We supply search equipment to police, rescue and military teams, who must look into tunnels and pipes before anyone goes in. We need a small throwable robot on wheels that drives in by radio and sends back pictures and sound.

1. Volume: 300 a year.
2. Size: at most 260 mm long, 230 mm wide and 125 mm high over everything. Mass: 1.85 kg, ready to throw.
3. It lands from 3 m on concrete, on its wheels or on its side, and drives on.
4. It drives whichever way up it lands, without being righted. This applies with no payload fitted.
5. Speed: at least 3.5 km/h. Ground clearance: at least 20 mm.
6. Payload: 1 kg. With it, the robot turns on the spot on dry concrete (friction 0.7).
7. Our payloads clamp to a MIL-STD-1913 rail: 21.2 mm wide, with slots 5.23 mm wide at 10.01 mm pitch. The clamp's knob is 19 mm in diameter. They need a 12 V class supply and a data line.
8. Live picture ahead, also in full darkness, from straight up to straight down. The view gets from one end of that range to the other in 3 s or less. Also a picture to the rear, and sound.
9. Radio reach: 150 m in the open, either way up.
10. Run time: two hours at a mean draw of 17 W, from a 12 V class battery. It is charged in the robot, and can be changed with a hand key.
11. Protection: IP65, for use from −20 to +60 °C.

The maker should be a small-series equipment builder with its own machining, printing and electronics assembly, and with regular suppliers for sheet metal, castings, forgings, mouldings, rubber, gears, springs, coatings and circuit boards.

**Design reasoning**

## What the throw and the turn demand

My parts add up to an estimated 2.13 kg, so I use that for every load.

- **Landing:** 2.13 × 9.81 × 3 = 63 J, taken by two wheels or two wheel faces, 31 J each.
- **Turn with payload:** half of 3.13 kg weighs 15.4 N. With axles 60 mm from the middle and treads 64.5 mm out, a side needs 15.4 × 0.7 × 60/88 × 0.055 = 0.40 N m.

## Choices that set the layout

| Question | Taken | Weighed | Why it loses |
|---|---|---|---|
| Running gear | Four wheels | Two wheels and a tail | In 260 mm, with 125 mm wheels, the tail ends 197 mm behind the axle: body and payload lean 18° |
| Motors | One a side, crosswise, one behind the other | One at each wheel | Two such 58 mm units in line take 116 mm before any gears or axle supports; even at 230 mm overall, tyres and domes leave 115 |
| Link between axles | Spur gears | Toothed belt | It passes the motor almost straight; wrapping it needs tensioners, in a pocket about 22 mm high |
| Axle support | Plain bushes | 10 × 19 mm ball bearings | They bear about 0.8 kN at rest; a landing puts 9.4 kN on one support |
| View up and down | Tilting nose | Three fixed cameras | Two more windows to seal, in the faces that scrape |

The wheels are 110 mm in diameter on a 120 mm wheelbase. The body is 41 mm deep over lid and battery door and lies at axle height, so it clears the ground either way up.

## Wheels that fold before the axles bend

A tyre that gave only 5 mm would push with 31/0.005 = 6.2 kN on average. Mine has 25 mm between hub and tip. Twelve paddles stand on 3.6 mm spokes that fold by about 15 mm: 2.1 kN on average, and an estimated 4.5 kN at the peak. Tail and antenna lie at least 19 mm inside the tread, beyond that stroke.

On its side, the robot lands on soft domes. A tube inside each stands on the hub's metal insert and folds by about 13 mm, with an estimated peak of 5.2 kN.

The 4.5 kN acts 68 mm from the robot's middle plane. The bushes' centres are at 43 and 55 mm:

- **Outer bush:** 4.5 × 25/12 = 9.4 kN on 10 × 12 mm, or 78 MPa, against about 250.
- **Axle:** 4.5 kN × 13 mm on the 10 mm journal with its 3.3 mm core gives 610 MPa. Quenched and tempered 42CrMo4 yields at about 750.
- **Pod of the gear cover, 18 mm waist over a 12 mm bore:** 4.5 kN × 20.5 mm / 460 mm³ = 200 MPa at most, before the notch effect. 7075-T6 yields near 500.
- **Pod root, 9.7 mm thick, screwed to the tub above and below the axle:** each half takes 4.5 kN × 31 mm / 2 / 150 mm³ = 465 MPa, without counting the pod that stiffens it. At 5.7 mm, the thickness of the rib between the roots, a half has only 47 mm³, and the root yields from 1.5 kN, a third of the peak. The rib itself just carries the idlers' pins. On its side, the root sees at most 5.2 kN × 34 mm / 4 / 150 mm³ = 295 MPa.

## Drive, with a clutch in each axle gear

Each 14 W gearmotor gives 237 rpm at 12 V. A 22-tooth gear drives 27 teeth on each axle through idlers: on the left one towards the front axle and three towards the rear, on the right two each way, so both axles turn the same way. That makes 193 rpm, or 4.0 km/h.

Rated torque is 0.45 × 27/22 × 0.9 = 0.5 N m a side, against the 0.40 needed. The current limit allows 0.95.

A wheel that lands spinning must not wreck the gearbox. Disc springs press each axle gear's web between bronze faces: 715 N × 0.1 × (7.4 + 6.6) mm = 1.0 N m. With both clutches slipping, the gearbox sees 2.0 × 22/27 = 1.6 N m of the 2.5 it bears.

## A nose that tilts

A 24 mm wide drum carries camera and LEDs. At most, its 68 g could hang 17 mm off the axis: 0.011 N m. The drive gives 0.15 rated, which leaves the rest for seal friction. A 30 rpm gearmotor and a 22:40 reduction give 99°/s unloaded; I count on 90. The leads twist inside the hollow left trunnion, and a fixed post stops the head at ±93°.

## Rail, battery and sealing

The rail stands between the axles. It is 11 mm high: a 5 mm clamp bolt on the slot's floor then lies 10.5 mm above the body, and the knob needs 9.5.

The battery fills the lower rear half, behind a screwed door. Foam gaskets are squeezed from 1.2 to 0.8 mm, while metal lands or screw feet take the clamping. Lip seals close the axles, and O-rings the head's trunnions.

## Pieces and processes at 300 a year

Of the plastic and rubber pieces, only those of the wheels reach 1,200 a year, so only they get moulds.

| Pieces | Material | Process | What it asks of the shape |
|---|---|---|---|
| Tub, gear covers | 7075-T6 | Milled, anodised | Rounded pocket corners, 4.2 mm in the tub |
| Lid, battery door | 6061-T6 | Laser-cut, milled | Flat plates |
| Rail; head housing | 6061-T6 | Sawn section, slotted; milled | Constant section; trunnion seats in line |
| Hub insert | 7075-T6 | Turned, broached | Through hexagon |
| Axles | 42CrMo4, nickel | Turned, hexagons milled | Journal and collar in one chucking |
| Drive gears | 42CrMo4 | Turned, hobbed | Hubs under the tooth roots |
| Pins, post, trunnions | Stainless 303 | Turned | Steps from one chucking |
| Clutch hub; pressure washer | Phosphor bronze | Turned, broached; laser-cut | Through hexagons |
| Tilt gears | Brass; bronze idler | Turned, hobbed | Hubs under the tooth roots |
| Tyres, domes | TPU | Moulded | 0.6° draft in the tyre |
| Wheel hubs | PA6-GF30 | Moulded round the insert | 0.7° draft, ribs |
| Port and antenna covers, lead guard | PA12 | Powder-printed | Thin walls, no tool |
| Lamp cover; windows, battery liners | PC | Milled, polished; laser-cut | Flat seats |
| Gaskets, pads; grommet; connector cradle | Foam; silicone; EPDM | Laser-cut | Flat outlines |
| Head bezel | 5052-H32 | Laser-cut, anodised | Flat sheet |
| Circuit boards | FR4 | Etched, assembled | Outlines that fit their pockets |

## Bought parts and leads

Gearmotors, bearings, bushes, seals, springs, cameras, radio, laser, microphone, switch, payload socket and battery are bought. One antenna sits on the tail and one ahead of the rail. Charging waits below 0 and above 40 °C. A grommet and a printed guard keep the head's leads off the front left gear.

## Assembly and service

Head and tilt drive go in first, then the motors, each from the far side. Axles, idlers and clutches are fitted, greased and set on the open gear covers, which then go onto dowels. Boards and lid follow, then wheels, battery and door. The camera comes out forwards after two screws, a wheel after its dome and one screw.

## Check against the brief

| Target | Verdict |
|---|---|
| Size | Met: 230 × 205 × 110 mm of 260 × 230 × 125 |
| 1.85 kg | Missed: about 2.13 kg, 15% over; steel gears and strong axles account for much of that |
| 3 m landing | Not shown: at the estimated peak the axles stay under yield, but the pod roots by only 7%, and one wheel could take more than its 31 J. That must be worked out and the roots thickened to suit; drop tests must confirm it before release |
| Either way up | Met on its wheels, without payload; with one, the rail must be uppermost. On its side it could rest at about 26° on domes and tread edges: tests must show that it rolls off, or the domes must grow |
| Speed | Met at 12 V: 4.0 km/h of 3.5. The battery's nominal 11.1 V gives about 3.7, and under 10.5 V it misses; a faster gear ratio must be worked out |
| Clearance | Met, with 20 asked: 27 mm under the rail on a paddle tip, about 25 between tips |
| Turn with 1 kg | Met: 0.40 of 0.5 N m a side, before the drag of the axle seals; the peak of 0.95 covers that |
| Rail, supply, data | Rail met: 21.2 mm wide, slots 5.23 mm at 10.01 mm. Supply met: 12 V, 0.5 A by the eight-pole socket, whose data pins must still be assigned |
| View and sweep | Met: ±90° in 2 s of the 3 allowed, rear camera, microphone |
| Picture in darkness | To be tested |
| Radio reach | To be tested |
| Two hours | Met on nominal capacity: 11.1 V × 3.4 Ah / 17 W = 2.2 h. At −20 °C such cells give less than the 90% needed: a miss until a larger or cold-rated battery is found; cold to be tested |
| Charging, battery change | Met, but it charges only from 0 to 40 °C, and the door has six screws |
| IP65, −20 to +60 °C | To be tested; at +60 °C the robot's own heat takes common cells past their 60 °C limit, so it needs cells rated for more |

Weak spots that stay open:

- If clutch friction rises to 0.15, the gearbox sees 2.4 of its 2.5 N m. The slip must be measured, and the springs eased to suit.
- The motors have under 1 mm to spare in length, so a unit with an add-on encoder won't fit. The supplier must confirm the 58 mm.
- The rear camera has no lamp. The buyer must say whether it needs one.
- Several two-core leads could be plugged in at the wrong place and must be checked before the lid closes. They need plugs that each fit one place only.

## Robot too heavy

The robot must shed 0.28 kg before release, unless the buyer agrees to the higher mass. The heaviest pieces I make are the tyres at 391 g, the tub at 293 g and the wheel hubs at 158 g, and all of them take the landing. How much each can lose and still stand the drop has to be worked out. The model still has the excess mass.

design.py (build123d, millimetres) builds the pieces and their assembly, and ends with product, the parts list, where each made piece names the folder of its shop programs. Its other words: bodies: what moves as one, the first standing still; joins: how the copies of a body hold; joints: a tree, each at 0 in the pose drawn; couples: gears, screws, belts and cables; rolls: how it runs on the floor; cables: drawn only; order: each copy with the way it comes from, and how far; show: about six seconds of the product at work; along: threaded on before the wire is fixed; carries: the load of its use; yearly: how many are made in a year; spec: the ratings, loads, sizes and flows of such a product; drives: what moves each axis; tools: tool points with their payload; tolerances: datums, sizes and fits that matter, by piece. Part 1 of 3:

FILE: design.py
"""Throwable four-wheeled tunnel scout. The nose points to -y; heights (w) are measured from the axles."""

from collections import namedtuple
from math import acos, atan2, cos, degrees, dist, pi, radians, sin, sqrt, tan

from build123d import *


Holes = namedtuple("Holes", "name kind d depth way at")  # kind: drill, flat (flat-bottomed), ream, bore (flat-bottomed, H7) or tap
Gear = namedtuple("Gear", "teeth at")
X, Y, Z = Vector(1, 0, 0), Vector(0, 1, 0), Vector(0, 0, 1)
LEFT, RIGHT = SIDES = (-1, 1)
RISING = (Align.CENTER, Align.CENTER, Align.MIN)

# Shop standards
PITCH = {1.6: 0.35, 2: 0.4, 2.5: 0.45, 3: 0.5, 4: 0.7, 8: 0.5, 10: 0.75}
RUN_OUT = 2  # pitches of core hole under a blind thread
CORNER = 4.2  # inside corners of the tub's pockets
LEAD_IN, SMALL_EDGE = 0.3, 0.2
PRESSED_D = 4.023  # the middle of 4 s6, for steel pins in H7 holes in aluminium
GAP = 0.8  # gaskets, squeezed
FOAM, GASKET_PLAY = 1.2, 0.25  # closed-cell EPDM under lid, door, gear covers, lamp cover and head window, squeezed to GAP

# Wheels; a name that ends in _X is a distance from the robot's middle plane
WHEELBASE = 120
AXLES = (-WHEELBASE / 2, WHEELBASE / 2)
TYRE_R, VALLEY_R, PADDLES, LAND, TIP_R = 55, 48.5, 12, 5.5, 1.5
SHOULDER_R = 46
TYRE_IN_X, TREAD_IN_X, TREAD_OUT_X, BRIM_X, TYRE_OUT_X = 45, 48, 81, 82, 83.5
SIDEWALL_R, HOLLOW_R = 41.7, 35
NOTCH, NOTCH_X = 5.5, 79  # in the outer edge of each valley
SPOKE, TREAD_WALL, SIDEWALL, TYRE_BED, CELL_CORNER, TYRE_DRAFT = 3.6, 2.3, 1.8, 0.8, 1.4, 0.6
FRONT_TURN = 180 / PADDLES
AXLE_Z = TYRE_R
DOME_X, DOME_R, DOME_WALL, BRIM_ROOT_X = 102.5, 44, 2.2, 85
DRAIN_R, DRAIN_D, BUFFER_R = 41, 5.5, (6.4, 8.8)
STUDS, STUD_R, STUD_D, BARB, BARB_RAMP, STUD_BOSS_D, STUD_CORE_D, STUD_ROOF = 6, 23, 6, 0.5, 0.3, 7, 4.2, 2
STUD_TURN = 180 / PADDLES
RIM_R, RIM_X, HUB_WALL, HUB_SKIN, WEB_X, HUB_FILLET, DRAFT = 30, 52, 2.5, 2, 68, 0.6, 0.7
INNER_RIB, OUTER_RIB, HUB_CORNER, LABYRINTH_R, LABYRINTH_X = 2.4, 1.6, 1.2, 13, 55.5  # a rib under each spoke of the tyre, on both sides of the web
INSERT_X, BOSS_R, INSERT_R, INSERT_KEYS, INSERT_KEY_R, INSERT_KEY_D = 80, 9, 17, 6, 14.5, 2.5

# Tub
TUB_X, TUB_W, NOSE_Y = 37, 17, -82.5
TAIL_Y, DECK_Y, PANEL_Y, STEP_W, REAR_WALL = 89.5, 52, 79, 3.4, 4  # the tail's upper half steps back to the panel of the fittings
FLANK_X, FLANK_Y, FLANK_W, CHIN = 31, (77, 86.5), (-10, 1), ((8.5, 28), (-76, -54.5), -12.8)  # lightening pockets
BAY_X, BAY_Y, LEDGE_X, LEDGE_W, SHELF_W, FLOOR_W = 28.5, (-52, 48.5), 22, 9, 3, -14
BATTERY_Y, BATTERY_W = (15, TAIL_Y - REAR_WALL), 1.2
TAIL_BAY_X, TAIL_BAY_Y, TAIL_BAY_W, COAX_WAY = 27.5, (44.5, PANEL_Y - REAR_WALL), 15.4, ((-14, -5), (70, BATTERY_Y[1]), 2.3)  # over the battery
FRONT_BAY_Y, MOTOR_BAY_Y, LEAD_WINDOW = -34, (-37, 13.5), 12
HEAT_POST_X, HEAT_POST_Y, HEAT_PAD = 12, 23.5, (9, 8, 0.5)  # the motor bridges' way to the tub

# Gear trains, in (y, w): on each side a pinion and four idlers turn both axles the same way
DRIVE_MODULE, DRIVE_BACKLASH, MOTOR_TEETH, AXLE_TEETH, SMALL_TEETH, LARGE_TEETH = 0.8, 0.05, 22, 27, 24, 30
TRAIN_FLOOR_X, TRAIN_X, TRAIN_FACE, TIP_ROOM, SIDE_ROOM_W = 30, 30.8, 5, 0.4, 10.8
# Each gearmotor is a coreless motor of 32 with an encoder of 1.5 in its cap, on a two-stage gearbox of 24.5
MOTOR_W, MOTOR_D, MOTOR_PLAY, MOTOR_LENGTH, MOTOR_FACE_X, MOTOR_WALL, MOTOR_ROOM_R = -3.5, 22, 0.1, 58, 28, 1.5, 11.2
MOTOR_PILOT, MOTOR_THREAD, MOTOR_SHAFT, MOTOR_FLAT, MOTOR_SOCKET, MOTOR_SOCKET_AT = (14, 1), (2, 4.5), (4, 10), 0.5, (4, 9), 52.5
MOTOR_SCREW_R, MOTOR_SCREW_ANGLES, MOTOR_SHOULDER = 9, (45, 135, 225, 315), 0.5


def polar(r, angle):
    return r * cos(radians(angle)), r * sin(radians(angle))


def centres(*teeth):
    return DRIVE_MODULE * sum(teeth) / 2


def gear_train(side):
    """One side's gears from front to rear. The large idler lies beside the other side's motor."""
    axles = [Gear(AXLE_TEETH, (y, 0)) for y in AXLES]
    front, rear = (Gear(SMALL_TEETH, (s * (AXLES[1] - centres(AXLE_TEETH, SMALL_TEETH)), 0)) for s in SIDES)
    middle = Gear(SMALL_TEETH, (rear.at[0] - centres(SMALL_TEETH, SMALL_TEETH), 0))
    near, far = (front, middle)[::-side]
    motor = Gear(MOTOR_TEETH, (near.at[0] - side * sqrt(centres(MOTOR_TEETH, SMALL_TEETH) ** 2 - MOTOR_W**2), MOTOR_W))
    a, b, c = centres(SMALL_TEETH, LARGE_TEETH), centres(MOTOR_TEETH, LARGE_TEETH), dist(far.at, motor.at)
    y, w = polar(a, degrees(acos((a**2 + c**2 - b**2) / (2 * a * c)) + atan2(MOTOR_W, abs(motor.at[0] - far.at[0]))))
    large = Gear(LARGE_TEETH, (far.at[0] + side * y, w))
    return [axles[0], front, *(motor, large)[::-side], middle, rear, axles[1]]


TRAIN = {s: gear_train(s) for s in SIDES}
IDLERS = {s: [g for g in TRAIN[s] if g.teeth in (SMALL_TEETH, LARGE_TEETH)] for s in SIDES}
MOTOR_Y = {s: g.at[0] for s in SIDES for g in TRAIN[s] if g.teeth == MOTOR_TEETH}
RIB_Y = round((MOTOR_Y[LEFT] + MOTOR_Y[RIGHT]) / 2, 1)
MOTOR_SCREWS = [polar(MOTOR_SCREW_R, angle) for angle in MOTOR_SCREW_ANGLES]

# Lid
LID_Y, LID_NOTCH_Y, LID_PLATE = (-77, DECK_Y), -65, 1
RIBS, RIB_PITCH, GROOVE, RIB_HEIGHT, LID_PAD = 19, 4, 2.5, 1.5, 7.5
LID_W = TUB_W + GAP
SEAL_X = 31.2  # outer edge of the lid's and the door's gaskets; the screws stand beyond it
LID_SCREW_X, LID_SCREW_Y = 33.5, (-48, -29, 13, 48)  # clear of the large idlers
LID_SCREWS = [(s * LID_SCREW_X, y) for y in LID_SCREW_Y for s in SIDES]

# Gear covers and their axle pods
COVER_X, COVER_PLATE, COVER_NOSE_Y, COVER_BEVEL = TUB_X + GAP, 2.6, -86, 8
POD_ROOT_X, POD_ROOT, POD_CORNER, POD_X, POD_D, POD_CHAMFER = 47.5, 26, 6, 67, 24, 0.5
POD_WAIST_D, POD_WAIST_X, COVER_RECESS, COVER_RECESS_Y = 18, (POD_ROOT_X, 58.5), 1, 49
SPINE, SPINE_X, BLEND = 8, 43.5, 3.2
BUSH_BORE, BUSH_D, BUSH_FLANGE, INNER_BUSH, OUTER_BUSH = 10, 12, (18, 1), 7, 12  # ISO 3547 flanged bushes
BUSH_BEND, BUSH_CHAMFER = 1, 1.2  # ISO 3547: the largest radius under the flange, and the bore's chamfer that clears it
BUSH_SEAT_X, BUSH_SEAT_D, END_FLOAT, SEAL = (40.5, 60), 18.5, 0.1, (15, 21, 4)
COVER_SCREW_W, COVER_LAND_R, POD_SCREW, DOWEL_D = 14.5, 3.4, (7, 14), 2.5
PLATE_SCREWS = [(y, s * COVER_SCREW_W) for y in (-33, RIB_Y, 26) for s in SIDES]
POD_SCREWS = [(y + t * POD_SCREW[0], s * POD_SCREW[1]) for y in AXLES for t in SIDES for s in SIDES]
DOWELS = [(s * 42, -s * COVER_SCREW_W) for s in SIDES]
DOWEL_SEAT = DOWEL_D - 0.01  # in the tub, so that every m6 dowel is tight
DOWEL_FIT, DOWEL_SLOT = DOWEL_D + 0.02, 3.1  # a cover slips onto the front dowel by a hole, and onto the rear one by a slot

# Axles, idlers and slip clutches; steps are (diameter, length)
JOURNAL_X = (BUSH_SEAT_X[0] - BUSH_FLANGE[1] - END_FLOAT, BUSH_SEAT_X[1] + BUSH_FLANGE[1] + END_FLOAT)
CLUTCH_FLANGE, CLUTCH_BORE, CLUTCH_WEB, CLUTCH_ROOM_D, CLUTCH_TRAVEL = (17.6, 1.2), 12, 1.5, 15, 0.3
PRESSURE_WASHER, AXLE_WASHER = (14.4, 0.8), (3.2, 9, 0.8)
# DIN 2093 A 14 in series, 715 N: greased bronze on steel (friction 0.1, at radii of 7.4 and 6.6) slips at 1.0 N m a wheel
SPRINGS, DISC_SPRING = 3, (7.2, 14, 0.9)
CLUTCH_STEPS = [(CLUTCH_BORE - 0.05, CLUTCH_WEB - CLUTCH_TRAVEL), CLUTCH_FLANGE]
CLUTCH_X = JOURNAL_X[0] - CLUTCH_FLANGE[1] - CLUTCH_WEB
SPRING_X = CLUTCH_X - PRESSURE_WASHER[1] - SPRINGS * DISC_SPRING[2]
AXLE_X, THRUST_COLLAR = SPRING_X + CLUTCH_TRAVEL, (BUSH_FLANGE[0], 1.5)
AXLE_STEPS = [(6.8, JOURNAL_X[0] - AXLE_X), (BUSH_BORE - 0.03, JOURNAL_X[1] - JOURNAL_X[0]), THRUST_COLLAR,
              (SEAL[0], WEB_X - JOURNAL_X[1] - THRUST_COLLAR[1]), (11.4, INSERT_X - 0.2 - WEB_X)]
AXLE_HEXES, AXLE_THREADS = (6, 10), ((3, 8), (4, 10.5))  # gear end, wheel end
AXLE_ROOT, AXLE_CORE, HEX_PLAY = 0.6, (3.3, 25), 0.06
IDLER_BEARING, IDLER_SEAT_D, IDLER_LIP_D, IDLER_BOSS_D = (5, 13, 4), 12.985, 11.4, 7  # 695, in the middle of 13 N6
IDLER_PIN_STEPS, IDLER_PIN_D = [(IDLER_BOSS_D, 0.8), (IDLER_BEARING[0] - 0.01, IDLER_BEARING[2]), (PRESSED_D, 5)], 4
IDLER_BOSS_X = TRAIN_X + TRAIN_FACE
MOTOR_GEAR_X, MOTOR_GEAR_HUB_D, MOTOR_GEAR_PLAY = MOTOR_FACE_X + MOTOR_PILOT[1] + MOTOR_SHOULDER, 8, 0.02

# Head; depths are measured forward from the tilt axis
HEAD_X, TILT_Y, HEAD_WIDTH, HEAD_R, HEAD_FACE, HEAD_PLAY, SLOT_Y = -6.5, -74, 24, 17, 10.6, 0.5, -54.3
SLOT_X = {s: HEAD_X + s * (HEAD_WIDTH / 2 + HEAD_PLAY) for s in SIDES}
TILT, TILT_STOP, STOP_DEPTH, STOP_PLAY = 90, 93, 2, 0.6
BEZEL_SIZE, BEZEL, WINDOW, BEZEL_OPENING, BEZEL_SCREW_X = (23.6, 25.6), 1.5, 1, 14, 9.6
LED_BAND, LED_BAND_W = (13.4, 3), 9.6
HEAD_LEDS = [(x, LED_BAND_W) for x in (-4.8, -1.6, 1.6, 4.8)]
HEAD_POCKET, HEAD_CORNER, HEAD_BOARD_DEPTH, LEAD_CHANNEL = (14.6, 22.8), 2.6, 9, 6.4
CAMERA_SIZE, LENS_D, BAFFLE, LEAD_ROOM = (14, 14, 10), 8, 2, 4

# Tilt drive
TILT_BEARING = (8, 12, 3.5)
SPIGOT_D, SPIGOT, COLLAR, TRUNNION_BORE, ABUTMENT = 7, 4.3, 4, 5, (9, 0.4)
TILT_SEAL_D, SEAL_GROOVE_D, SEAL_GROOVE, SEAL_GROOVE_AT = 10, 8.4, 1.5, 1.2
JOURNAL = {LEFT: 3.8, RIGHT: 13.5}
MAGNET, MAGNET_SEAT = (4, 2), (4.1, 2)
MODULE, WHEEL_TEETH, IDLER_TEETH, PINION_TEETH, BACKLASH = 0.4, 40, 41, 22, 0.04
IDLER_Y = TILT_Y + MODULE * (WHEEL_TEETH + IDLER_TEETH) / 2
PINION_Y = IDLER_Y + MODULE * (IDLER_TEETH + PINION_TEETH) / 2
GEAR_FLOOR_X, GEAR_X, GEAR_FACE, GEAR_HUB, WHEEL_HUB_D, PINION_HUB_D = 13, 13.3, 4.2, 4, 14, 7.6
GEAR_ROOM_R, PINION_ROOM_R, TILT_BLOCK_X = 9, 6.5, 3
TILT_MOTOR, TILT_SHAFT, TILT_REST = (12, 33), (3, 8), (-18, -3)  # the step (x, w) in which the motor's end is seated
POST_X, POST_D, POST_STEPS = 4, 4, [(PRESSED_D, 9), (4.94, 4.7), (7, 8.3)]
IDLER_BORE, POST_THREAD = 5, (2, 4.5)
SENSOR_X = POST_X + sum(length for _, length in POST_STEPS)
CHEEK_ROOM_Y, CHEEK_FLOOR_X, CABLE_WAY_Y, CABLE_WAY_X = (-80.5, -46), 26, -66, 21.5
GROMMET_Y, GROMMET, GROMMET_EYE, GROMMET_SLOT = -55.5, 3, (-25.3, 3.5), (6.6, 3)
GUARD_X, GUARD, GUARD_PLAY, GUARD_LEG = 29.3, 1, 0.2, (3.4, 1.6)

# Lamp and ports in the cheeks
LAMP_X, LAMP_D, LAMP_DEPTH, LAMP_HOLE_D, LAMP_LEDS, LAMP_LED_R = 21.5, 19, 2, 10, 8, 6.8
TONGUE_Y, TONGUE_W = -86.1, 11
LAMP_COVER, NOSE_BEVEL, LAMP_FOOT, LAMP_NOTCH, LAMP_NOTCH_W = 6.5, 4.5, 2, 7.5, 12.2
LAMP_CHANNEL, LAMP_PLAY, LAMP_SPIGOT = NOSE_Y - TONGUE_Y + GAP, 0.1, (16.6, 18.8, 1.4)
LAMP_FIELD, LAMP_DISH, LENSLET_R, LENSLET_DEPTH = (23, 22), 0.4, 2.5, 0.7
LENSLETS = [(0, 0), *[(LAMP_LED_R * cos(2 * pi * k / LAMP_LEDS), LAMP_LED_R * sin(2 * pi * k / LAMP_LEDS)) for k in range(LAMP_LEDS)]]
LAMP_SCREWS = [(s * 8.5, t * 14.3) for s in SIDES for t in SIDES]
PORT_COVER_Y, PORT_X, PORT_W, PORT_D, PORT_RECESS = -88, -32.5, 7, 3.5, (6.5, 22, 0.8)
PORT_SCREWS = [(-24.5, s * 11.5) for s in SIDES]
MODULE_D, LASER_LENGTH, MICROPHONE_LENGTH, MODULE_Y = 6, 10, 5, -86

# Tail and underside
FITTING_X, FITTING_W, FITTING_D, FITTING_THREAD, FITTING_BEZEL, FITTING_BODY_D = 19, 10, 10, 7, (12.6, 2), 8.6
SWITCH_LENGTH, SOCKET_LENGTH, TERMINAL, TERMINAL_R = 17, 15, 4, 2.2  # behind the panel's face, with their solder terminals
BUTTON, CAP, CAP_FLUTES = (8, 2), (11, 7), 12
REAR_CAMERA, REAR_WINDOW_D = (8, 12), 12
# The robot runs either way up, and carries a payload with the rail uppermost, between the axles
RAIL_Y, RAIL_SCREW_Y, RAIL_SEAT = (-39, 8), (RIB_Y - 24, RIB_Y), 4.5
RAIL_WIDTH, RAIL_NECK, RAIL_HEIGHT, RAIL_LAND = 21.2, 15.6, 11, 0.5  # MIL-STD-1913, high enough for a clamp's 19 mm knob
RAIL_BEVEL = 2.5  # MIL-STD-1913: the lower flanks are 19 apart at 4.1 under the top
RAIL_SLOTS, RAIL_SLOT, RAIL_SLOT_DEPTH, RAIL_PITCH = 4, 5.23, 3, 10.01  # MIL-STD-1913
RAIL_MID = sum(RAIL_Y) / 2
ANTENNA_SIZE, RADOME_SIZE, RADOME_WALL, RADOME_SEAT = (22, 6, 3), (34, 10, 6), 1.2, 0.5
ANTENNAS = [(Y, (0, TAIL_Y, -3), (-9.5, TAIL_Y, -0.8)), (-Z, (18.5, -47, -TUB_W), (23, -47, -TUB_W))]  # on the tail and ahead of the rail: its way, its place, its lead's hole
DOOR_Y, DOOR, DOOR_FLOOR, DOOR_SEAT, DOOR_BEVEL, DOOR_SEAL_Y = (9, TAIL_Y), 3.5, 1.3, 1.1, 2.5, (12, TAIL_Y - 1.5)
DOOR_SCREWS = [(s * LID_SCREW_X, y) for y in (13.5, 48.5, 82) for s in SIDES]
DOOR_W = -TUB_W - DOOR
BATTERY_SIZE, LINER, LINER_Y, VENT, VENT_D = (56, 67.5, 19), (52, 8, 0.25), (21.5, 40, 79), (20, 76), 7
CUSHION = (48, 14, 2)  # at each end of the battery, squeezed by a quarter
CONNECTOR, CONNECTOR_SIZE, CONNECTOR_PITCH = (4, 55, 6.2), (24, 15, 6), 5  # XT30 (2+2), mated, over its solder cups
CRADLE_X, CRADLE, CRADLE_WALL, CRADLE_LIP, CRADLE_GRIP = 7, 6, 2.5, 1.2, 0.2
PAD_X, PAD_Y, PAD = (-13, 13), (20, 81), 1.6
BATTERY_MID = sum(BATTERY_Y) / 2

# Boards and their plugs, as (x, y of the mouth)
BOARD, SMALL_BOARD, BOARD_SCREW_X, BOARD_X, PLUG_W = 1.6, 1, 25.3, 28, 12
PROCESSOR_X, PROCESSOR_Y, POWER_Y, EAR = 21, (-40, -4), (7, 42), 9.5
PROCESSOR_SCREWS = [(s * BOARD_SCREW_X, RIB_Y) for s in SIDES]
POWER_SCREWS = [(s * BOARD_SCREW_X, y) for y in (19, 38) for s in SIDES]
RADIO_SIZE, RADIO_Y = (34, 20, 4.5), 34
BRIDGE_X, BRIDGE_Y = {RIGHT: -15.5, LEFT: 17.5}, 19.5
PLUGS = {
    "ports": (-16, PROCESSOR_Y[0]), "head": (-6, PROCESSOR_Y[0]), "lamp": (5, PROCESSOR_Y[0]), "sensor": (14, PROCESSOR_Y[0]),
    "radio": (-12, PROCESSOR_Y[1]), "link out": (3, PROCESSOR_Y[1]),
    "right motor": (-20, POWER_Y[0]), "tilt motor": (-9.3, POWER_Y[0]), "link in": (3, POWER_Y[0]), "left motor": (20, POWER_Y[0]),
    "switch": (-18, POWER_Y[1]), "rear camera": (-11.5, POWER_Y[1]), "thermistor": (-5, POWER_Y[1]), "battery": (4.5, POWER_Y[1]), "payload": (16, POWER_Y[1]),
}
LAMP_PADS, HEAD_PADS, SENSOR_PADS = (2.8, 0), (0, -9.2), (22, 0)

TILT_MOUTH_X = {LEFT: -CHEEK_FLOOR_X, RIGHT: GEAR_FLOOR_X}
TUB_HOLES = [
    Holes("lid screws", "tap", 2.5, 3.9, -Z, [(x, y, TUB_W) for x, y in LID_SCREWS]),
    Holes("board screws", "tap", 2, 4, -Z, [(x, y, LEDGE_W) for x, y in PROCESSOR_SCREWS + POWER_SCREWS]),
    Holes("tilt motor screw", "tap", 3, 3.5, -Z, [((TILT_BLOCK_X + GEAR_FLOOR_X) / 2, PINION_Y, LEDGE_W)]),
    Holes("rail screws", "tap", 4, 6.5, Z, [(0, y, -TUB_W) for y in RAIL_SCREW_Y]),
    *[Holes("antenna lead", "drill", 3, 5, -way, [lead]) for way, _, lead in ANTENNAS],
    Holes("door screws", "tap", 2.5, 4.3, Z, [(x, y, -TUB_W) for x, y in DOOR_SCREWS]),
    *[Holes("cover screws", "tap", 2.5, 5.6, -s * X, [(s * TUB_X, y, w) for y, w in PLATE_SCREWS]) for s in SIDES],
    *[Holes("pod screws", "tap", 3, 6.3, -s * X, [(s * TUB_X, y, w) for y, w in POD_SCREWS]) for s in SIDES],
    *[Holes("dowels", "ream", DOWEL_SEAT, 5.2, -s * X, [(s * TUB_X, y, w) for y, w in DOWELS]) for s in SIDES],
    # Each motor comes in from the far side, and is screwed by its face to the wall at the end of its bore
    *[Holes("motor bore", "bore", MOTOR_D + MOTOR_PLAY, TRAIN_FLOOR_X + MOTOR_FACE_X, s * X, [(-s * TRAIN_FLOOR_X, MOTOR_Y[s], MOTOR_W)]) for s in SIDES],
    *[Holes("motor screws' well", "flat", 2 * MOTOR_ROOM_R, TRAIN_FLOOR_X - MOTOR_FACE_X - MOTOR_WALL, -s * X, [(s * TRAIN_FLOOR_X, MOTOR_Y[s], MOTOR_W)]) for s in SIDES],
    *[Holes("motor pilot", "bore", MOTOR_PILOT[0], MOTOR_WALL + 1, s * X, [(s * MOTOR_FACE_X, MOTOR_Y[s], MOTOR_W)]) for s in SIDES],
    *[Holes("motor screws", "drill", 2.2, MOTOR_WALL, -s * X, [(s * (MOTOR_FACE_X + MOTOR_WALL), MOTOR_Y[s] + y, MOTOR_W + w) for y, w in MOTOR_SCREWS]) for s in SIDES],
    Holes("trunnion seals", "ream", TILT_SEAL_D, GEAR_FLOOR_X + CHEEK_FLOOR_X + 1, -X, [(GEAR_FLOOR_X, TILT_Y, 0)]),
    *[Holes("tilt bearing", "bore", *TILT_BEARING[1:], -s * X, [(x, TILT_Y, 0)]) for s, x in TILT_MOUTH_X.items()],
    Holes("tilt motor", "bore", *TILT_MOTOR, -X, [(GEAR_FLOOR_X, PINION_Y, 0)]),
    Holes("gear post", "ream", POST_D, GEAR_FLOOR_X - POST_X, -X, [(GEAR_FLOOR_X, IDLER_Y, 0)]),
    Holes("nose screws", "tap", 2, 4.6, Y, [(LAMP_X + x, NOSE_Y, w) for x, w in LAMP_SCREWS] + [(x, NOSE_Y, w) for x, w in PORT_SCREWS]),
    Holes("laser and microphone", "drill", MODULE_D + 0.1, 7, Y, [(PORT_X, NOSE_Y, s * PORT_W) for s in SIDES]),
    Holes("lamp seat", "flat", LAMP_D, LAMP_DEPTH, Y, [(LAMP_X, TONGUE_Y, 0)]),
    Holes("lamp leads", "drill", LAMP_HOLE_D, 5.5, Y, [(LAMP_X, TONGUE_Y, 0)]),
    Holes("switch and socket", "tap", FITTING_D, FITTING_THREAD, -Y, [(s * FITTING_X, PANEL_Y, FITTING_W) for s in SIDES]),
    Holes("rear window", "flat", REAR_WINDOW_D, WINDOW, -Y, [(0, PANEL_Y, FITTING_W)]),
    Holes("rear camera", "tap", REAR_CAMERA[0], REAR_WALL + 1, -Y, [(0, PANEL_Y, FITTING_W)]),
]
HEAD_HOLES = [
    Holes("trunnions", "ream", SPIGOT_D, HEAD_WIDTH + 1, X, [(-HEAD_WIDTH / 2, 0, 0)]),
    Holes("bezel screws", "tap", 1.6, 4, Y, [(s * BEZEL_SCREW_X, -HEAD_FACE - GAP, 0) for s in SIDES]),
    Holes("key ways", "drill", 2.7, 8, Z, [(s * BEZEL_SCREW_X, 0, -HEAD_R) for s in SIDES]),
    Holes("set screws", "tap", 2.5, 6, Z, [(s * BEZEL_SCREW_X, 0, 8 - HEAD_R) for s in SIDES]),
]

# The tub's upright pockets: (x from, to), (y from, to), floor
TOP_POCKETS = [
    ((-BAY_X, BAY_X), BAY_Y, LEDGE_W),
    ((-TUB_X - 5, TUB_X + 5), (PANEL_Y, TAIL_Y + 5), STEP_W),
    ((-LEDGE_X, LEDGE_X), (MOTOR_BAY_Y[0], BAY_Y[1]), LEDGE_W - HEAT_PAD[2]),
    ((-HEAT_POST_X, HEAT_POST_X), (RIB_Y, RADIO_Y), SHELF_W),
    ((-LEDGE_X, LEDGE_X), (HEAT_POST_Y, BAY_Y[1]), SHELF_W),
    ((-BAY_X, BAY_X), (HEAT_POST_Y, POWER_SCREWS[-1][1] - 3), SHELF_W),
    ((-LEDGE_X, LEDGE_X), MOTOR_BAY_Y, MOTOR_W),
    *[((0, -s * BAY_X), (y - LEAD_WINDOW / 2, y + LEAD_WINDOW / 2), SHELF_W) for s, y in MOTOR_Y.items()],
    ((-BAY_X, TILT_BLOCK_X), (BAY_Y[0], FRONT_BAY_Y), TILT_REST[1]),
    ((TILT_REST[0], TILT_BLOCK_X), (BAY_Y[0], RAIL_Y[0]), FLOOR_W),
    ((GEAR_FLOOR_X, BAY_X), (BAY_Y[0], FRONT_BAY_Y), FLOOR_W),
]
BOTTOM_POCKETS = [
    ((-BAY_X, BAY_X), BATTERY_Y, BATTERY_W),
    ((-TAIL_BAY_X, TAIL_BAY_X), TAIL_BAY_Y, TAIL_BAY_W),
    COAX_WAY,
    CHIN,
]
CHEEK_POCKETS = [(CHEEK_ROOM_Y, CHEEK_FLOOR_X), ((CABLE_WAY_Y, CHEEK_ROOM_Y[1]), CABLE_WAY_X)]


# ---------------------------------------------------------------- features that many pieces share


def length_of(steps):
    return sum(length for _, length in steps)


def stepped(steps, edge=LEAD_IN):
    """The (radius, z) outline of a stepped shaft, with its outside corners chamfered."""
    points, z, radii = [], 0, [0, *(d / 2 for d, _ in steps), 0]
    for k, (d, length) in enumerate(steps):
        r = d / 2
        points += [(r - edge, z), (r, z + edge)] if r - radii[k] > 1.8 * edge else [(r, z)]
        z += length
        points += [(r, z - edge), (r - edge, z)] if r - radii[k + 2] > 1.8 * edge else [(r, z)]
    return points


def turned(points, bore=0):
    """The section, for revolve, between an outline and a bore."""
    with BuildSketch(Plane.XZ) as section:
        Polygon((bore / 2, points[0][1]), *points, (bore / 2, points[-1][1]), align=None)
    return section.sketch


def panel(xs, ys, radius, plane=Plane.XY):
    """A rounded rectangle between two x and two y."""
    with BuildSketch(plane) as outline:
        with Locations((sum(xs) / 2, sum(ys) / 2)):
            RectangleRounded(abs(xs[1] - xs[0]), abs(ys[1] - ys[0]), radius)
    return outline.sketch


def link(a, b, radius):
    """Adds to the open sketch a slot from one centre to another."""
    SlotCenterPoint(((a[0] + b[0]) / 2, (a[1] + b[1]) / 2), b, 2 * radius)


def drill(*groups):
    """Cuts groups of holes in the open part."""
    for holes in groups:
        with Locations(*[Plane(at, z_dir=holes.way) for at in holes.at]):
            Cylinder(holes.d / 2, holes.depth, align=RISING, mode=Mode.SUBTRACT)
            if holes.kind == "tap":
                pitch = PITCH[holes.d]
                Cylinder((holes.d - pitch) / 2, holes.depth + RUN_OUT * pitch, align=RISING, mode=Mode.SUBTRACT)


def set_screw_hole(d, hub_d, z):
    return Holes("set screw", "tap", d, hub_d / 2 - 1, -X, [(hub_d / 2, 0, z)])


def ring(bore, outside, length):
    with BuildPart() as part:
        with BuildSketch():
            Circle(outside / 2)
            if bore:
                Circle(bore / 2, mode=Mode.SUBTRACT)
        extrude(amount=length)
    return part.part


# ---------------------------------------------------------------- body


def train_room(side, plane=Plane.XY):
    """The pocket for one side's gears, as (y, w); the other side's motor comes in through it."""
    with BuildSketch(plane) as room:
        Rectangle(WHEELBASE, 2 * SIDE_ROOM_W)
        for teeth, at in [g for g in TRAIN[side] if g.teeth > SMALL_TEETH]:
            with Locations(at):
                Circle(centres(teeth + 2) + TIP_ROOM)
        with Locations(*[(y, MOTOR_W) for y in MOTOR_Y.values()]):
            Circle(MOTOR_ROOM_R)
    return room.sketch


def gear_room(plane=Plane.XY):
    """The tilt gears' room in the right cheek; it opens at its full height into the electronics bay."""
    with BuildSketch(plane) as room:
        add(panel(CHEEK_ROOM_Y, (-SIDE_ROOM_W, SIDE_ROOM_W), CORNER))
        link((TILT_Y, 0), (IDLER_Y, 0), GEAR_ROOM_R)
        link((IDLER_Y, 0), (PINION_Y, 0), PINION_ROOM_R)
    return room.sketch


def antenna_seat(way, at):
    with BuildSketch(Plane(at, x_dir=X, z_dir=way)) as seat:
        RectangleRounded(RADOME_SIZE[0] + 0.4, RADOME_SIZE[1] + 0.4, CORNER)
    return seat.sketch


TUB_LEAD_INS = [  # side, mouth, diameter
    *[(s, (x, TILT_Y, 0), TILT_BEARING[1]) for s, x in TILT_MOUTH_X.items()],
    *[(s, (x - s * TILT_BEARING[2], TILT_Y, 0), TILT_SEAL_D) for s, x in TILT_MOUTH_X.items()],
    (RIGHT, (GEAR_FLOOR_X, PINION_Y, 0), TILT_MOTOR[0]),
]


def make_tub():
    with BuildPart() as part:
        with BuildSketch() as outline:
            with Locations((0, NOSE_Y)):
                Rectangle(2 * TUB_X, TAIL_Y - NOSE_Y, align=(Align.CENTER, Align.MIN))
            fillet(outline.vertices().group_by(Axis.Y)[-1], 4)
        extrude(amount=TUB_W, both=True)
        # Lamp tongue and head slot
        with Locations((LAMP_X, (NOSE_Y + TONGUE_Y) / 2, 0)):
            Box(TUB_X - SLOT_X[RIGHT], NOSE_Y - TONGUE_Y, 2 * TONGUE_W)
        extrude(panel(list(SLOT_X.values()), (TONGUE_Y - 10, SLOT_Y), CORNER), TUB_W, both=True, mode=Mode.SUBTRACT)
        # Electronics bay, the tail's step, battery bay and tail bay
        for xs, ys, floor in TOP_POCKETS:
            extrude(panel(xs, ys, CORNER, Plane.XY.offset(floor)), TUB_W - floor, mode=Mode.SUBTRACT)
        for xs, ys, floor in BOTTOM_POCKETS:
            extrude(panel(xs, ys, CORNER, Plane.XY.offset(floor)), -TUB_W - floor, mode=Mode.SUBTRACT)
        for way, at, _ in ANTENNAS:
            extrude(antenna_seat(way, at), RADOME_SEAT, dir=-way, mode=Mode.SUBTRACT)
        # Pockets of the gear trains and in the flanks, and the rooms in the cheeks
        for s in SIDES:
            extrude(train_room(s, Plane.YZ.offset(s * TUB_X)), TUB_X - TRAIN_FLOOR_X, dir=-s * X, mode=Mode.SUBTRACT)
            extrude(panel(FLANK_Y, FLANK_W, CORNER, Plane.YZ.offset(s * TUB_X)), TUB_X - FLANK_X, dir=-s * X, mode=Mode.SUBTRACT)
        extrude(gear_room(Plane.YZ.offset(GEAR_FLOOR_X)), TUB_X, dir=X, mode=Mode.SUBTRACT)
        for ys, floor in CHEEK_POCKETS:
            extrude(panel(ys, (-SIDE_ROOM_W, SIDE_ROOM_W), CORNER, Plane.YZ.offset(-floor)), -TUB_X, mode=Mode.SUBTRACT)
        drill(*TUB_HOLES)
        for s, mouth, d in TUB_LEAD_INS:
            with Locations(Plane(mouth, z_dir=-s * X)):
                Cone(d / 2 + LEAD_IN, d / 2 - LEAD_IN, 2 * LEAD_IN, align=RISING, mode=Mode.SUBTRACT)
    return part.part


def lid_outline():
    with BuildSketch() as outline:
        add(panel((-TUB_X, TUB_X), LID_Y, 1))
        add(panel(list(SLOT_X.values()), (LID_Y[0] - 10, LID_NOTCH_Y), 1.5), mode=Mode.SUBTRACT)
    return outline.sketch


LID_GROOVES = [(k - (RIBS - 2) / 2) * RIB_PITCH for k in range(RIBS - 1)]
LID_HOLES = [
    Holes("screw seats", "flat", 5.2, RIB_HEIGHT, -Z, [(x, y, LID_PLATE + RIB_HEIGHT) for x, y in LID_SCREWS[:-2]]),
    Holes("screws", "drill", 2.7, GAP + LID_PLATE + RIB_HEIGHT, -Z, [(x, y, LID_PLATE + RIB_HEIGHT) for x, y in LID_SCREWS]),
]


def groove_end(x):
    """The outer grooves stop short of the pads under the two rear screws."""
    return LID_Y[1] - LID_PAD - GROOVE / 2 if abs(x) == LID_GROOVES[-1] else LID_Y[1] + GROOVE


def gasket_seat(ys, z, play=GASKET_PLAY):
    """The rebate for a gasket; the land round it bears on the tub."""
    return panel((-SEAL_X - play, SEAL_X + play), (ys[0] - play, ys[1] + play), CORNER + play, Plane.XY.offset(z))


def lid_rebate():
    return gasket_seat((SLOT_Y, DECK_Y + 10), 0)


def make_lid():
    with BuildPart() as part:
        extrude(lid_outline(), LID_PLATE + RIB_HEIGHT)
        extrude(lid_outline() - lid_rebate(), -GAP)
        with BuildSketch(Plane.XY.offset(LID_PLATE)):
            for x in LID_GROOVES:
                link((x, LID_Y[0] - GROOVE), (x, groove_end(x)), GROOVE / 2)
        extrude(amount=RIB_HEIGHT, mode=Mode.SUBTRACT)
        drill(*LID_HOLES)
    return part.part


def make_lid_gasket():
    with BuildPart() as part:
        extrude(gasket_seat((SLOT_Y, DECK_Y), 0, play=0), FOAM)
        extrude(panel((-BAY_X, BAY_X), BAY_Y, CORNER), FOAM, mode=Mode.SUBTRACT)
    return part.part


def cover_outline():
    with BuildSketch() as outline:
        half = [(AXLES[1] + POD_ROOT / 2 + 3, TUB_W), (COVER_NOSE_Y + COVER_BEVEL, TUB_W), (COVER_NOSE_Y, TUB_W - COVER_BEVEL)]
        Polygon(*half, *[(y, -w) for y, w in half[::-1]], align=None)
        fillet(outline.vertices(), 5)
    return outline.sketch


def on_cover(side, spots, z=0):
    """Places (y, w) in a cover's own frame, whose z points out of its side."""
    return [(y, side * w, z) for y, w in spots]


def cover_spine():
    """The pods' roots, and the rib between them that takes the idlers' pins."""
    with BuildSketch() as spine:
        Rectangle(WHEELBASE, SPINE)
        with Locations(*[(y, 0) for y in AXLES]):
            RectangleRounded(POD_ROOT, 2 * TUB_W, POD_CORNER)
        fillet(spine.vertices().filter_by(lambda v: abs(abs(v.Y) - SPINE / 2) < 0.01), BLEND)
    return spine.sketch


def cover_lands(play=0):
    """Beside each screw the cover bears on the tub, through a notch in the gasket."""
    with BuildSketch() as lands:
        with Locations(*PLATE_SCREWS):
            Circle(COVER_LAND_R + play)
        with GridLocations(WHEELBASE, 2 * COVER_SCREW_W, 2, 2):
            SlotCenterToCenter(2 * POD_SCREW[0] + COVER_LAND_R, 2 * (COVER_LAND_R + play))
        Rectangle(2 * WHEELBASE, 2 * (COVER_SCREW_W - play), mode=Mode.SUBTRACT)
        add(cover_outline(), mode=Mode.INTERSECT)
    return lands.sketch


def cover_recess():
    return panel((-COVER_RECESS_Y, COVER_RECESS_Y), (-SIDE_ROOM_W, SIDE_ROOM_W), CORNER)


def cover_holes(side):
    pods, through = [(y, 0) for y in AXLES], POD_ROOT_X - TUB_X
    return [
        Holes("bushes", "ream", BUSH_D, BUSH_SEAT_X[1] - COVER_X + 1, Z, on_cover(side, pods)),
        Holes("inner flanges", "flat", BUSH_SEAT_D, BUSH_SEAT_X[0] - COVER_X, Z, on_cover(side, pods)),
        Holes("seals", "bore", SEAL[1], POD_X - BUSH_SEAT_X[1], -Z, on_cover(side, pods, POD_X - COVER_X)),
        Holes("idler pins", "ream", IDLER_PIN_D, IDLER_PIN_STEPS[-1][1] + 0.6, Z, on_cover(side, [g.at for g in IDLERS[side]], IDLER_BOSS_X - COVER_X)),
        Holes("screws", "drill", 2.7, GAP + COVER_PLATE, Z, on_cover(side, PLATE_SCREWS, -GAP)),
        Holes("pod screws", "drill", 3.2, through, Z, on_cover(side, POD_SCREWS, -GAP)),
        Holes("front dowel", "ream", DOWEL_FIT, GAP + COVER_PLATE + 1, Z, on_cover(side, DOWELS[:1], -GAP)),
    ]


def dowel_slot(side):
    """Points at the front dowel, so that the rear one clocks the cover whatever their distance."""
    front, rear = map(Vector, on_cover(side, DOWELS))
    with BuildSketch(Plane(rear, x_dir=rear - front, z_dir=Z)) as slot:
        SlotOverall(DOWEL_SLOT, DOWEL_FIT)
    return slot.sketch


def gear_cover(side):
    with BuildPart() as part:
        extrude(cover_outline(), COVER_PLATE, dir=Z)
        extrude(cover_spine(), SPINE_X - COVER_X, dir=Z)
        # The pods' roots take the landings, and rise above the rib into the wheels' hollows
        for y in AXLES:
            extrude(panel((y - POD_ROOT / 2, y + POD_ROOT / 2), (-TUB_W, TUB_W), POD_CORNER, Plane.XY.offset(SPINE_X - COVER_X)), POD_ROOT_X - SPINE_X, dir=Z)
        with Locations(*[(y, 0) for y in AXLES]):
            Cylinder(POD_D / 2, POD_X - COVER_X, align=RISING)
        with Locations(*[(y, 0, POD_WAIST_X[0] - COVER_X) for y in AXLES]):
            add(ring(POD_WAIST_D, POD_D + 1, POD_WAIST_X[1] - POD_WAIST_X[0]), mode=Mode.SUBTRACT)
        extrude(cover_lands(), GAP, dir=-Z)
        extrude(cover_recess(), COVER_RECESS, mode=Mode.SUBTRACT)
        with Locations(*on_cover(side, [g.at for g in IDLERS[side]], IDLER_BOSS_X - COVER_X)):
            Cylinder(IDLER_BOSS_D / 2, COVER_X + COVER_RECESS - IDLER_BOSS_X, align=RISING)
        drill(*cover_holes(side))
        extrude(dowel_slot(side), COVER_PLATE, mode=Mode.SUBTRACT)
        chamfer(part.edges().group_by(Axis.Z)[-1], POD_CHAMFER)
        mouths = [e for e in part.edges().filter_by(GeomType.CIRCLE) if abs(2 * e.radius - BUSH_D) < 0.01 and abs(e.arc_center.Y) < 0.01]
        chamfer(mouths, BUSH_CHAMFER)
    return part.part


def make_left_cover():
    return gear_cover(LEFT)


def make_right_cover():
    return gear_cover(RIGHT)


def cover_gasket(side):
    with BuildPart() as part:
        with BuildSketch():
            add(cover_outline())
            add(train_room(side), mode=Mode.SUBTRACT)
            add(cover_lands(GASKET_PLAY), mode=Mode.SUBTRACT)
            add(gear_room() if side == RIGHT else panel(CHEEK_ROOM_Y, (-SIDE_ROOM_W, SIDE_ROOM_W), CORNER), mode=Mode.SUBTRACT)
            for spots, d in ((PLATE_SCREWS + DOWELS, 2.7), (POD_SCREWS, 3.2)):
                with Locations(*spots):
                    Circle(d / 2, mode=Mode.SUBTRACT)
        extrude(amount=FOAM)
    return part.part


def make_left_gasket():
    return cover_gasket(LEFT)


def make_right_gasket():
    return cover_gasket(RIGHT)


def door_outline():
    return panel((-TUB_X, TUB_X), DOOR_Y, 4)


def door_opening(z):
    return panel((-BAY_X, BAY_X), BATTERY_Y, CORNER, Plane.XY.offset(z))


DOOR_HOLES = [
    Holes("screw seats", "flat", 5.2, DOOR_SEAT, Z, [(x, y, 0) for x, y in DOOR_SCREWS]),
    Holes("screws", "drill", 2.7, DOOR, Z, [(x, y, 0) for x, y in DOOR_SCREWS]),
    Holes("vent", "drill", 2, DOOR_FLOOR, Z, [(*VENT, 0)]),
]


def make_battery_door():
    with BuildPart() as part:
        extrude(door_outline(), DOOR)
        extrude(gasket_seat(DOOR_SEAL_Y, DOOR), -GAP, mode=Mode.SUBTRACT)
        extrude(door_opening(DOOR_FLOOR), DOOR, mode=Mode.SUBTRACT)
        # Bevelled, to stay inside the tyres' stroke in a landing on the tail
        with BuildSketch(Plane.YZ):
            Polygon((TAIL_Y - DOOR_BEVEL, 0), (TAIL_Y, 0), (TAIL_Y, DOOR_BEVEL), align=None)
        extrude(amount=TUB_X, both=True, mode=Mode.SUBTRACT)
        drill(*DOOR_HOLES)
    return part.part


def make_door_gasket():
    with BuildPart() as part:
        extrude(gasket_seat(DOOR_SEAL_Y, 0, play=0) - door_opening(0), FOAM)
    return part.part


def make_battery_pad():
    """Presses the battery against the bay's roof."""
    with BuildPart() as part:
        extrude(panel(PAD_X, PAD_Y, 2), PAD)
    return part.part


def strip(length, width, thickness):
    with BuildPart() as part:
        with BuildSketch():
            RectangleRounded(length, width, 2)
        extrude(amount=thickness)
    return part.part


def make_battery_liner():
    """Lines the roof of the battery bay; the rear one closes the way of the antenna's lead."""
    return strip(*LINER)


def make_battery_cushion():
    """Between the battery and an end wall of its bay, which stops it in a landing."""
    return strip(*CUSHION)


def make_connector_cradle():
    """Hangs from the roof of the tail bay and keeps the battery's connector off the cells; the connector is pushed in past two lips."""
    half, low, roof = CONNECTOR_SIZE[1] / 2 - CRADLE_GRIP, CONNECTOR_SIZE[2] / 2, TAIL_BAY_W - CONNECTOR[2]
    foot, back = -low - CRADLE_LIP - 0.5, half + CRADLE_WALL
    arm = [(back, roof), (back, foot), (half, foot), (half - CRADLE_LIP, foot + CRADLE_LIP), (half - CRADLE_LIP, -low), (half, -low), (half, low)]
    with BuildPart() as part:
        with BuildSketch():
            Polygon(*[(-y, w) for y, w in arm], *arm[::-1], align=None)
        extrude(amount=CRADLE)
    return part.part


def rail_section():
    flank, neck, edge = (RAIL_WIDTH - RAIL_NECK) / 2, RAIL_NECK / 2, RAIL_WIDTH / 2
    widest = RAIL_HEIGHT - RAIL_BEVEL
    half = [(neck, 0), (neck, widest - RAIL_LAND - flank), (edge, widest - RAIL_LAND), (edge, widest), (edge - RAIL_BEVEL, RAIL_HEIGHT)]
    return half + [(-x, z) for x, z in half[::-1]]


RAIL_HOLES = [
    Holes("screw seats", "flat", 8, RAIL_HEIGHT - RAIL_SEAT, -Z, [(0, y - RAIL_MID, RAIL_HEIGHT) for y in RAIL_SCREW_Y]),
    Holes("screws", "drill", 4.5, RAIL_SEAT, -Z, [(0, y - RAIL_MID, RAIL_SEAT) for y in RAIL_SCREW_Y]),
]


def rail_slots():
    with BuildSketch(Plane.XY.offset(RAIL_HEIGHT)) as slots:
        with GridLocations(0, RAIL_PITCH, 1, RAIL_SLOTS):
            Rectangle(RAIL_WIDTH + RAIL_SLOT, RAIL_SLOT)
    return slots.sketch


def make_rail():
    with BuildPart() as part:
        with BuildSketch(Plane.XZ):
            Polygon(*rail_section(), align=None)
        extrude(amount=RAIL_Y[1] - RAIL_MID, both=True)
        extrude(rail_slots(), -RAIL_SLOT_DEPTH, mode=Mode.SUBTRACT)
        drill(*RAIL_HOLES)
    return part.part


def make_antenna_cover():
    width, length, height = RADOME_SIZE
    with BuildPart() as part:
        with BuildSketch():
            RectangleRounded(width, length, 4)
        extrude(amount=height)
        fillet(part.edges().group_by(Axis.Z)[-1], 1.5)
        with BuildSketch():
            RectangleRounded(width - 2 * RADOME_WALL, length - 2 * RADOME_WALL, 4 - RADOME_WALL)
        extrude(amount=height - RADOME_WALL, mode=Mode.SUBTRACT)
    return part.part


# ---------------------------------------------------------------- nose


def nose_section(depth, x):
    """The bevelled section of a cheek's cover; z points forward from the tub."""
    with BuildSketch(Plane.YZ.offset(x)) as section:
        Rectangle(2 * TUB_W, depth, align=(Align.CENTER, Align.MIN))
        chamfer(section.vertices().group_by(Axis.Y)[-1], NOSE_BEVEL)
    return section.sketch


LAMP_COVER_HOLES = Holes("screws", "drill", 2.2, LAMP_FOOT, -Z, [(x, w, LAMP_FOOT) for x, w in LAMP_SCREWS])


def lamp_notch(x, w):
    ws = (LAMP_NOTCH_W, TUB_W + 3) if w > 0 else (-LAMP_NOTCH_W, -TUB_W - 3)
    return panel((x - LAMP_NOTCH / 2, x + LAMP_NOTCH / 2), ws, 1.6, Plane.XY.offset(LAMP_FOOT))


def lamp_field():
    with BuildSketch(Plane.XY.offset(LAMP_COVER)) as field:
        RectangleRounded(*LAMP_FIELD, 1.6)
    return field.sketch


def make_lamp_cover():
    with BuildPart() as part:
        extrude(nose_section(LAMP_COVER, 0), TUB_X - LAMP_X, both=True)
        Box(TUB_X, 2 * (TONGUE_W + LAMP_PLAY), LAMP_CHANNEL, align=RISING, mode=Mode.SUBTRACT)
        # A spigot that enters the lamp's seat, and a spreading lens over each emitter
        with Locations((0, 0, LAMP_CHANNEL - LAMP_SPIGOT[2])):
            add(ring(*LAMP_SPIGOT))
        extrude(lamp_field(), -LAMP_DISH, mode=Mode.SUBTRACT)
        with Locations((0, 0, LAMP_COVER - LAMP_DISH)):
            with Locations(*[(x, w, LENSLET_R - LENSLET_DEPTH) for x, w in LENSLETS]):
                Sphere(LENSLET_R, mode=Mode.SUBTRACT)
        for x, w in LAMP_SCREWS:
            extrude(lamp_notch(x, w), TUB_W, mode=Mode.SUBTRACT)
        drill(LAMP_COVER_HOLES)
    return part.part


def make_lamp_gasket():
    with BuildPart() as part:
        with BuildSketch():
            RectangleRounded(2 * (TUB_X - LAMP_X), 2 * TONGUE_W, 1)
            Circle(LAMP_D / 2, mode=Mode.SUBTRACT)
        extrude(amount=FOAM)
    return part.part

def make_port_cover():
    depth = NOSE_Y - PORT_COVER_Y
    ports = [(0, s * PORT_W, 0) for s in SIDES]
    with BuildPart() as part:
        extrude(nose_section(depth, -TUB_X - PORT_X), TUB_X + SLOT_X[LEFT], dir=X)
        fillet(part.edges().filter_by(Axis.X).group_by(Axis.Z)[-1], 3)
        with BuildSketch(Plane.XY.offset(depth)):
            RectangleRounded(*PORT_RECESS[:2], 1)
        extrude(amount=-PORT_RECESS[2], mode=Mode.SUBTRACT)
        drill(Holes("module seats", "flat", MODULE_D + 0.4, NOSE_Y - MODULE_Y, Z, ports), Holes("ports", "drill", PORT_D, depth, Z, ports))
        with Locations(*[(x - PORT_X, w, depth) for x, w in PORT_SCREWS]):
            CounterBoreHole(2.4 / 2, 4.3 / 2, depth - LAMP_FOOT)
    return part.part


def board_pocket():
    with BuildSketch(Plane.XZ.offset(HEAD_FACE)) as pocket:
        RectangleRounded(*HEAD_POCKET, HEAD_CORNER)
    return pocket.sketch


def camera_pocket():
    with BuildSketch(Plane.XZ.offset(HEAD_BOARD_DEPTH)) as pocket:
        RectangleRounded(CAMERA_SIZE[0] + 0.2, CAMERA_SIZE[1] + 0.2, HEAD_CORNER)
    return pocket.sketch


def lead_channels():
    """Under the camera and across its back, to the hollow trunnion."""
    with BuildSketch(Plane.XZ.offset(HEAD_BOARD_DEPTH)) as channels:
        RectangleRounded(CAMERA_SIZE[0] + 0.2, SPIGOT_D + 1, HEAD_CORNER)
        RectangleRounded(LEAD_CHANNEL, HEAD_POCKET[1] / 2, HEAD_CORNER, align=(Align.CENTER, Align.MAX))
    return channels.sketch


def head_gasket_seat():
    """Between two lands on which the window bears."""
    return panel((-BEZEL_SCREW_X, BEZEL_SCREW_X), (-HEAD_R, HEAD_R), HEAD_CORNER, Plane.XZ.offset(HEAD_FACE))


def stop_rebate():
    """The arc in which the end of the gear post runs."""
    reach = IDLER_Y - TILT_Y
    end = TILT_STOP - degrees(STOP_PLAY / reach)
    with BuildSketch(Plane.YZ.offset(HEAD_WIDTH / 2)) as rebate:
        SlotArc(Edge.make_three_point_arc(polar(reach, -end), (reach, 0), polar(reach, end)), POST_D + 2 * STOP_PLAY)
    return rebate.sketch


def make_head_housing():
    with BuildPart() as part:
        with BuildSketch(Plane.YZ):
            Circle(HEAD_R)
            with Locations((-HEAD_FACE - GAP, 0)):
                Rectangle(HEAD_R, 2 * HEAD_R, align=(Align.MAX, Align.CENTER), mode=Mode.SUBTRACT)
        extrude(amount=HEAD_WIDTH / 2, both=True)
        extrude(head_gasket_seat(), GAP, mode=Mode.SUBTRACT)
        extrude(board_pocket(), HEAD_BOARD_DEPTH - HEAD_FACE, mode=Mode.SUBTRACT)
        extrude(camera_pocket(), -CAMERA_SIZE[2], mode=Mode.SUBTRACT)
        extrude(lead_channels(), -CAMERA_SIZE[2] - LEAD_ROOM, mode=Mode.SUBTRACT)
        extrude(stop_rebate(), -STOP_DEPTH, mode=Mode.SUBTRACT)
        drill(*HEAD_HOLES)
    return part.part


def bezel_outline():
    with BuildSketch() as outline:
        RectangleRounded(*BEZEL_SIZE, 1.5)
        with GridLocations(2 * BEZEL_SCREW_X, 0, 2, 1):
            Circle(1.8 / 2, mode=Mode.SUBTRACT)
    return outline.sketch


def make_head_bezel():
    with BuildPart() as part:
        with BuildSketch():
            add(bezel_outline())
            RectangleRounded(BEZEL_OPENING, BEZEL_OPENING, 1, mode=Mode.SUBTRACT)
            with GridLocations(0, 2 * LED_BAND_W, 1, 2):
                RectangleRounded(*LED_BAND, 0.5, mode=Mode.SUBTRACT)
        extrude(amount=BEZEL)
    return part.part


def make_head_window():
    with BuildPart() as part:
        extrude(bezel_outline(), WINDOW)
    return part.part


def make_head_gasket():
    with BuildPart() as part:
        with BuildSketch():
            add(bezel_outline())
            Rectangle(2 * BEZEL_SCREW_X - GASKET_PLAY, 2 * HEAD_R, mode=Mode.INTERSECT)
            RectangleRounded(*HEAD_POCKET, HEAD_CORNER, mode=Mode.SUBTRACT)
        extrude(amount=FOAM)
    return part.part


def make_lens_baffle():
    return ring(LENS_D + 0.2, CAMERA_SIZE[0], BAFFLE)


def make_grommet():
    """Slit from the side; it stands across the left cheek's cable way and keeps the twisting leads off its edges."""
    with BuildPart() as part:
        with BuildSketch():
            add(panel((-GUARD_X, -CABLE_WAY_X), (-SIDE_ROOM_W, SIDE_ROOM_W), 0.5))
            with Locations(GROMMET_EYE):
                SlotOverall(*GROMMET_SLOT, rotation=90, mode=Mode.SUBTRACT)
                Rectangle(TRAIN_FLOOR_X, 0.4, align=(Align.MAX, Align.CENTER), mode=Mode.SUBTRACT)
        extrude(amount=GROMMET)
    return part.part


def make_lead_guard():
    """Shuts the left cheek's cable room off from the gears: a plate behind the front axle's gear, and a wall round its teeth up to the cover. Its legs straddle the grommet."""
    room = panel((CHEEK_ROOM_Y[0] - AXLES[0], CHEEK_ROOM_Y[1] - AXLES[0] - GUARD_PLAY), (GUARD_PLAY - SIDE_ROOM_W, SIDE_ROOM_W - GUARD_PLAY), CORNER - GUARD_PLAY)
    inside = centres(AXLE_TEETH + 2) + TIP_ROOM + GUARD_PLAY
    with BuildPart() as part:
        with BuildSketch():
            link((0, 0), (inside, 0), inside + GUARD)
            add(room, mode=Mode.INTERSECT)
        extrude(amount=COVER_X - GUARD_PLAY - GUARD_X)
        with BuildSketch(Plane.XY.offset(GUARD)):
            link((0, 0), (inside, 0), inside)
        extrude(amount=COVER_X - GUARD_X, mode=Mode.SUBTRACT)
        with BuildSketch():
            with Locations((GROMMET_Y - AXLES[0], 0)):
                with GridLocations(GROMMET + GUARD_LEG[0] + 2 * GUARD_PLAY, 2 * (SIDE_ROOM_W - GUARD_PLAY) - GUARD_LEG[1], 2, 2):
                    Rectangle(*GUARD_LEG)
        extrude(amount=CABLE_WAY_X - GUARD_X)
    return part.part


def make_rear_window():
    return ring(0, REAR_WINDOW_D - 0.3, WINDOW)


# ---------------------------------------------------------------- tilt drive


def trunnion_steps(side):
    """Spigot, collar with the seal, the abutment of the bearing's inner ring, and journal."""
    return [(SPIGOT_D - 0.02, SPIGOT), (TILT_SEAL_D - 0.2, COLLAR - ABUTMENT[1]), ABUTMENT, (TILT_BEARING[0] - 0.01, JOURNAL[side])]


def trunnion(side, bore, depth):
    steps = trunnion_steps(side)
    with BuildPart() as part:
        revolve(turned(stepped(steps)), Axis.Z)
        with Locations((0, 0, SPIGOT + SEAL_GROOVE_AT)):
            add(ring(SEAL_GROOVE_D, TILT_SEAL_D, SEAL_GROOVE), mode=Mode.SUBTRACT)
        drill(Holes("bore", "flat", bore, depth, -Z, [(0, 0, length_of(steps))]))
    return part.part


def make_cable_trunnion():
    return trunnion(LEFT, TRUNNION_BORE, length_of(trunnion_steps(LEFT)))


def make_drive_trunnion():
    return trunnion(RIGHT, *MAGNET_SEAT)


def gear_outline(teeth, module=MODULE, backlash=BACKLASH):
    """Involute teeth of 20 degrees, one of them on +x."""
    pitch_r = module * teeth / 2
    base, root, tip = pitch_r * cos(radians(20)), pitch_r - 1.25 * module, pitch_r + module
    involute = lambda r: tan(acos(base / r)) - acos(base / r)
    half = lambda r: degrees((pi * module / 2 - backlash) / (2 * pitch_r) + involute(pitch_r) - involute(max(r, base)))
    radii = [root + (tip - root) * k / 4 for k in range(5)]
    with BuildSketch() as outline:
        with BuildLine():
            for k in range(teeth):
                a, b = 360 * k / teeth, 360 * (k + 1) / teeth
                Spline(*[polar(r, a - half(r)) for r in radii])
                ThreePointArc(polar(tip, a - half(tip)), polar(tip, a), polar(tip, a + half(tip)))
                Spline(*[polar(r, a + half(r)) for r in radii[::-1]])
                Line(polar(root, a + half(root)), polar(root, b - half(root)))
        make_face()
    return outline.sketch


WHEEL_SCREW = set_screw_hole(2.5, WHEEL_HUB_D, GEAR_FACE + GEAR_HUB / 2)
PINION_SCREW = set_screw_hole(2, PINION_HUB_D, GEAR_FACE + GEAR_HUB / 2)


def gear(teeth, bore, hub_d=0, screw=None):
    with BuildPart() as part:
        extrude(gear_outline(teeth), GEAR_FACE, dir=Z)
        if hub_d:
            Cylinder(hub_d / 2, GEAR_FACE + GEAR_HUB, align=RISING)
            drill(screw)
        Hole(bore / 2)
    return part.part


def make_tilt_wheel():
    return gear(WHEEL_TEETH, TILT_BEARING[0], WHEEL_HUB_D, WHEEL_SCREW)


def make_tilt_idler():
    return gear(IDLER_TEETH, IDLER_BORE)


def make_tilt_pinion():
    return gear(PINION_TEETH, TILT_SHAFT[0], PINION_HUB_D, PINION_SCREW)


def make_gear_post():
    with BuildPart() as part:
        revolve(turned(stepped(POST_STEPS)), Axis.Z)
        drill(Holes("sensor screw", "tap", *POST_THREAD, -Z, [(0, 0, length_of(POST_STEPS))]))
    return part.part


# ---------------------------------------------------------------- wheel drive


def hexagon(across, z, length):
    """Cuts a hexagon on the open part's shaft."""
    with BuildSketch(Plane.XY.offset(z)) as waste:
        Circle(across)
        RegularPolygon((across - HEX_PLAY) / 2, 6, major_radius=False, mode=Mode.SUBTRACT)
    extrude(waste.sketch, length, mode=Mode.SUBTRACT)


def axle_outline():
    """The journal swells into the collar, against which the outer bush takes a landing on the side."""
    r, z = AXLE_STEPS[1][0] / 2, length_of(AXLE_STEPS[:2])
    points = stepped(AXLE_STEPS)
    k = points.index((r, z))
    return [*points[:k], (r, z - AXLE_ROOT), (r + AXLE_ROOT, z), *points[k + 1 :]]


def make_axle():
    length = length_of(AXLE_STEPS)
    with BuildPart() as part:
        revolve(turned(axle_outline()), Axis.Z)
        hexagon(AXLE_HEXES[0], 0, AXLE_STEPS[0][1])
        hexagon(AXLE_HEXES[1], length - AXLE_STEPS[-1][1], AXLE_STEPS[-1][1])
        drill(Holes("gear screw", "tap", *AXLE_THREADS[0], Z, [(0, 0, 0)]), Holes("wheel screw", "tap", *AXLE_THREADS[1], -Z, [(0, 0, length)]))
        drill(Holes("core", "drill", *AXLE_CORE, -Z, [(0, 0, length)]))
    return part.part
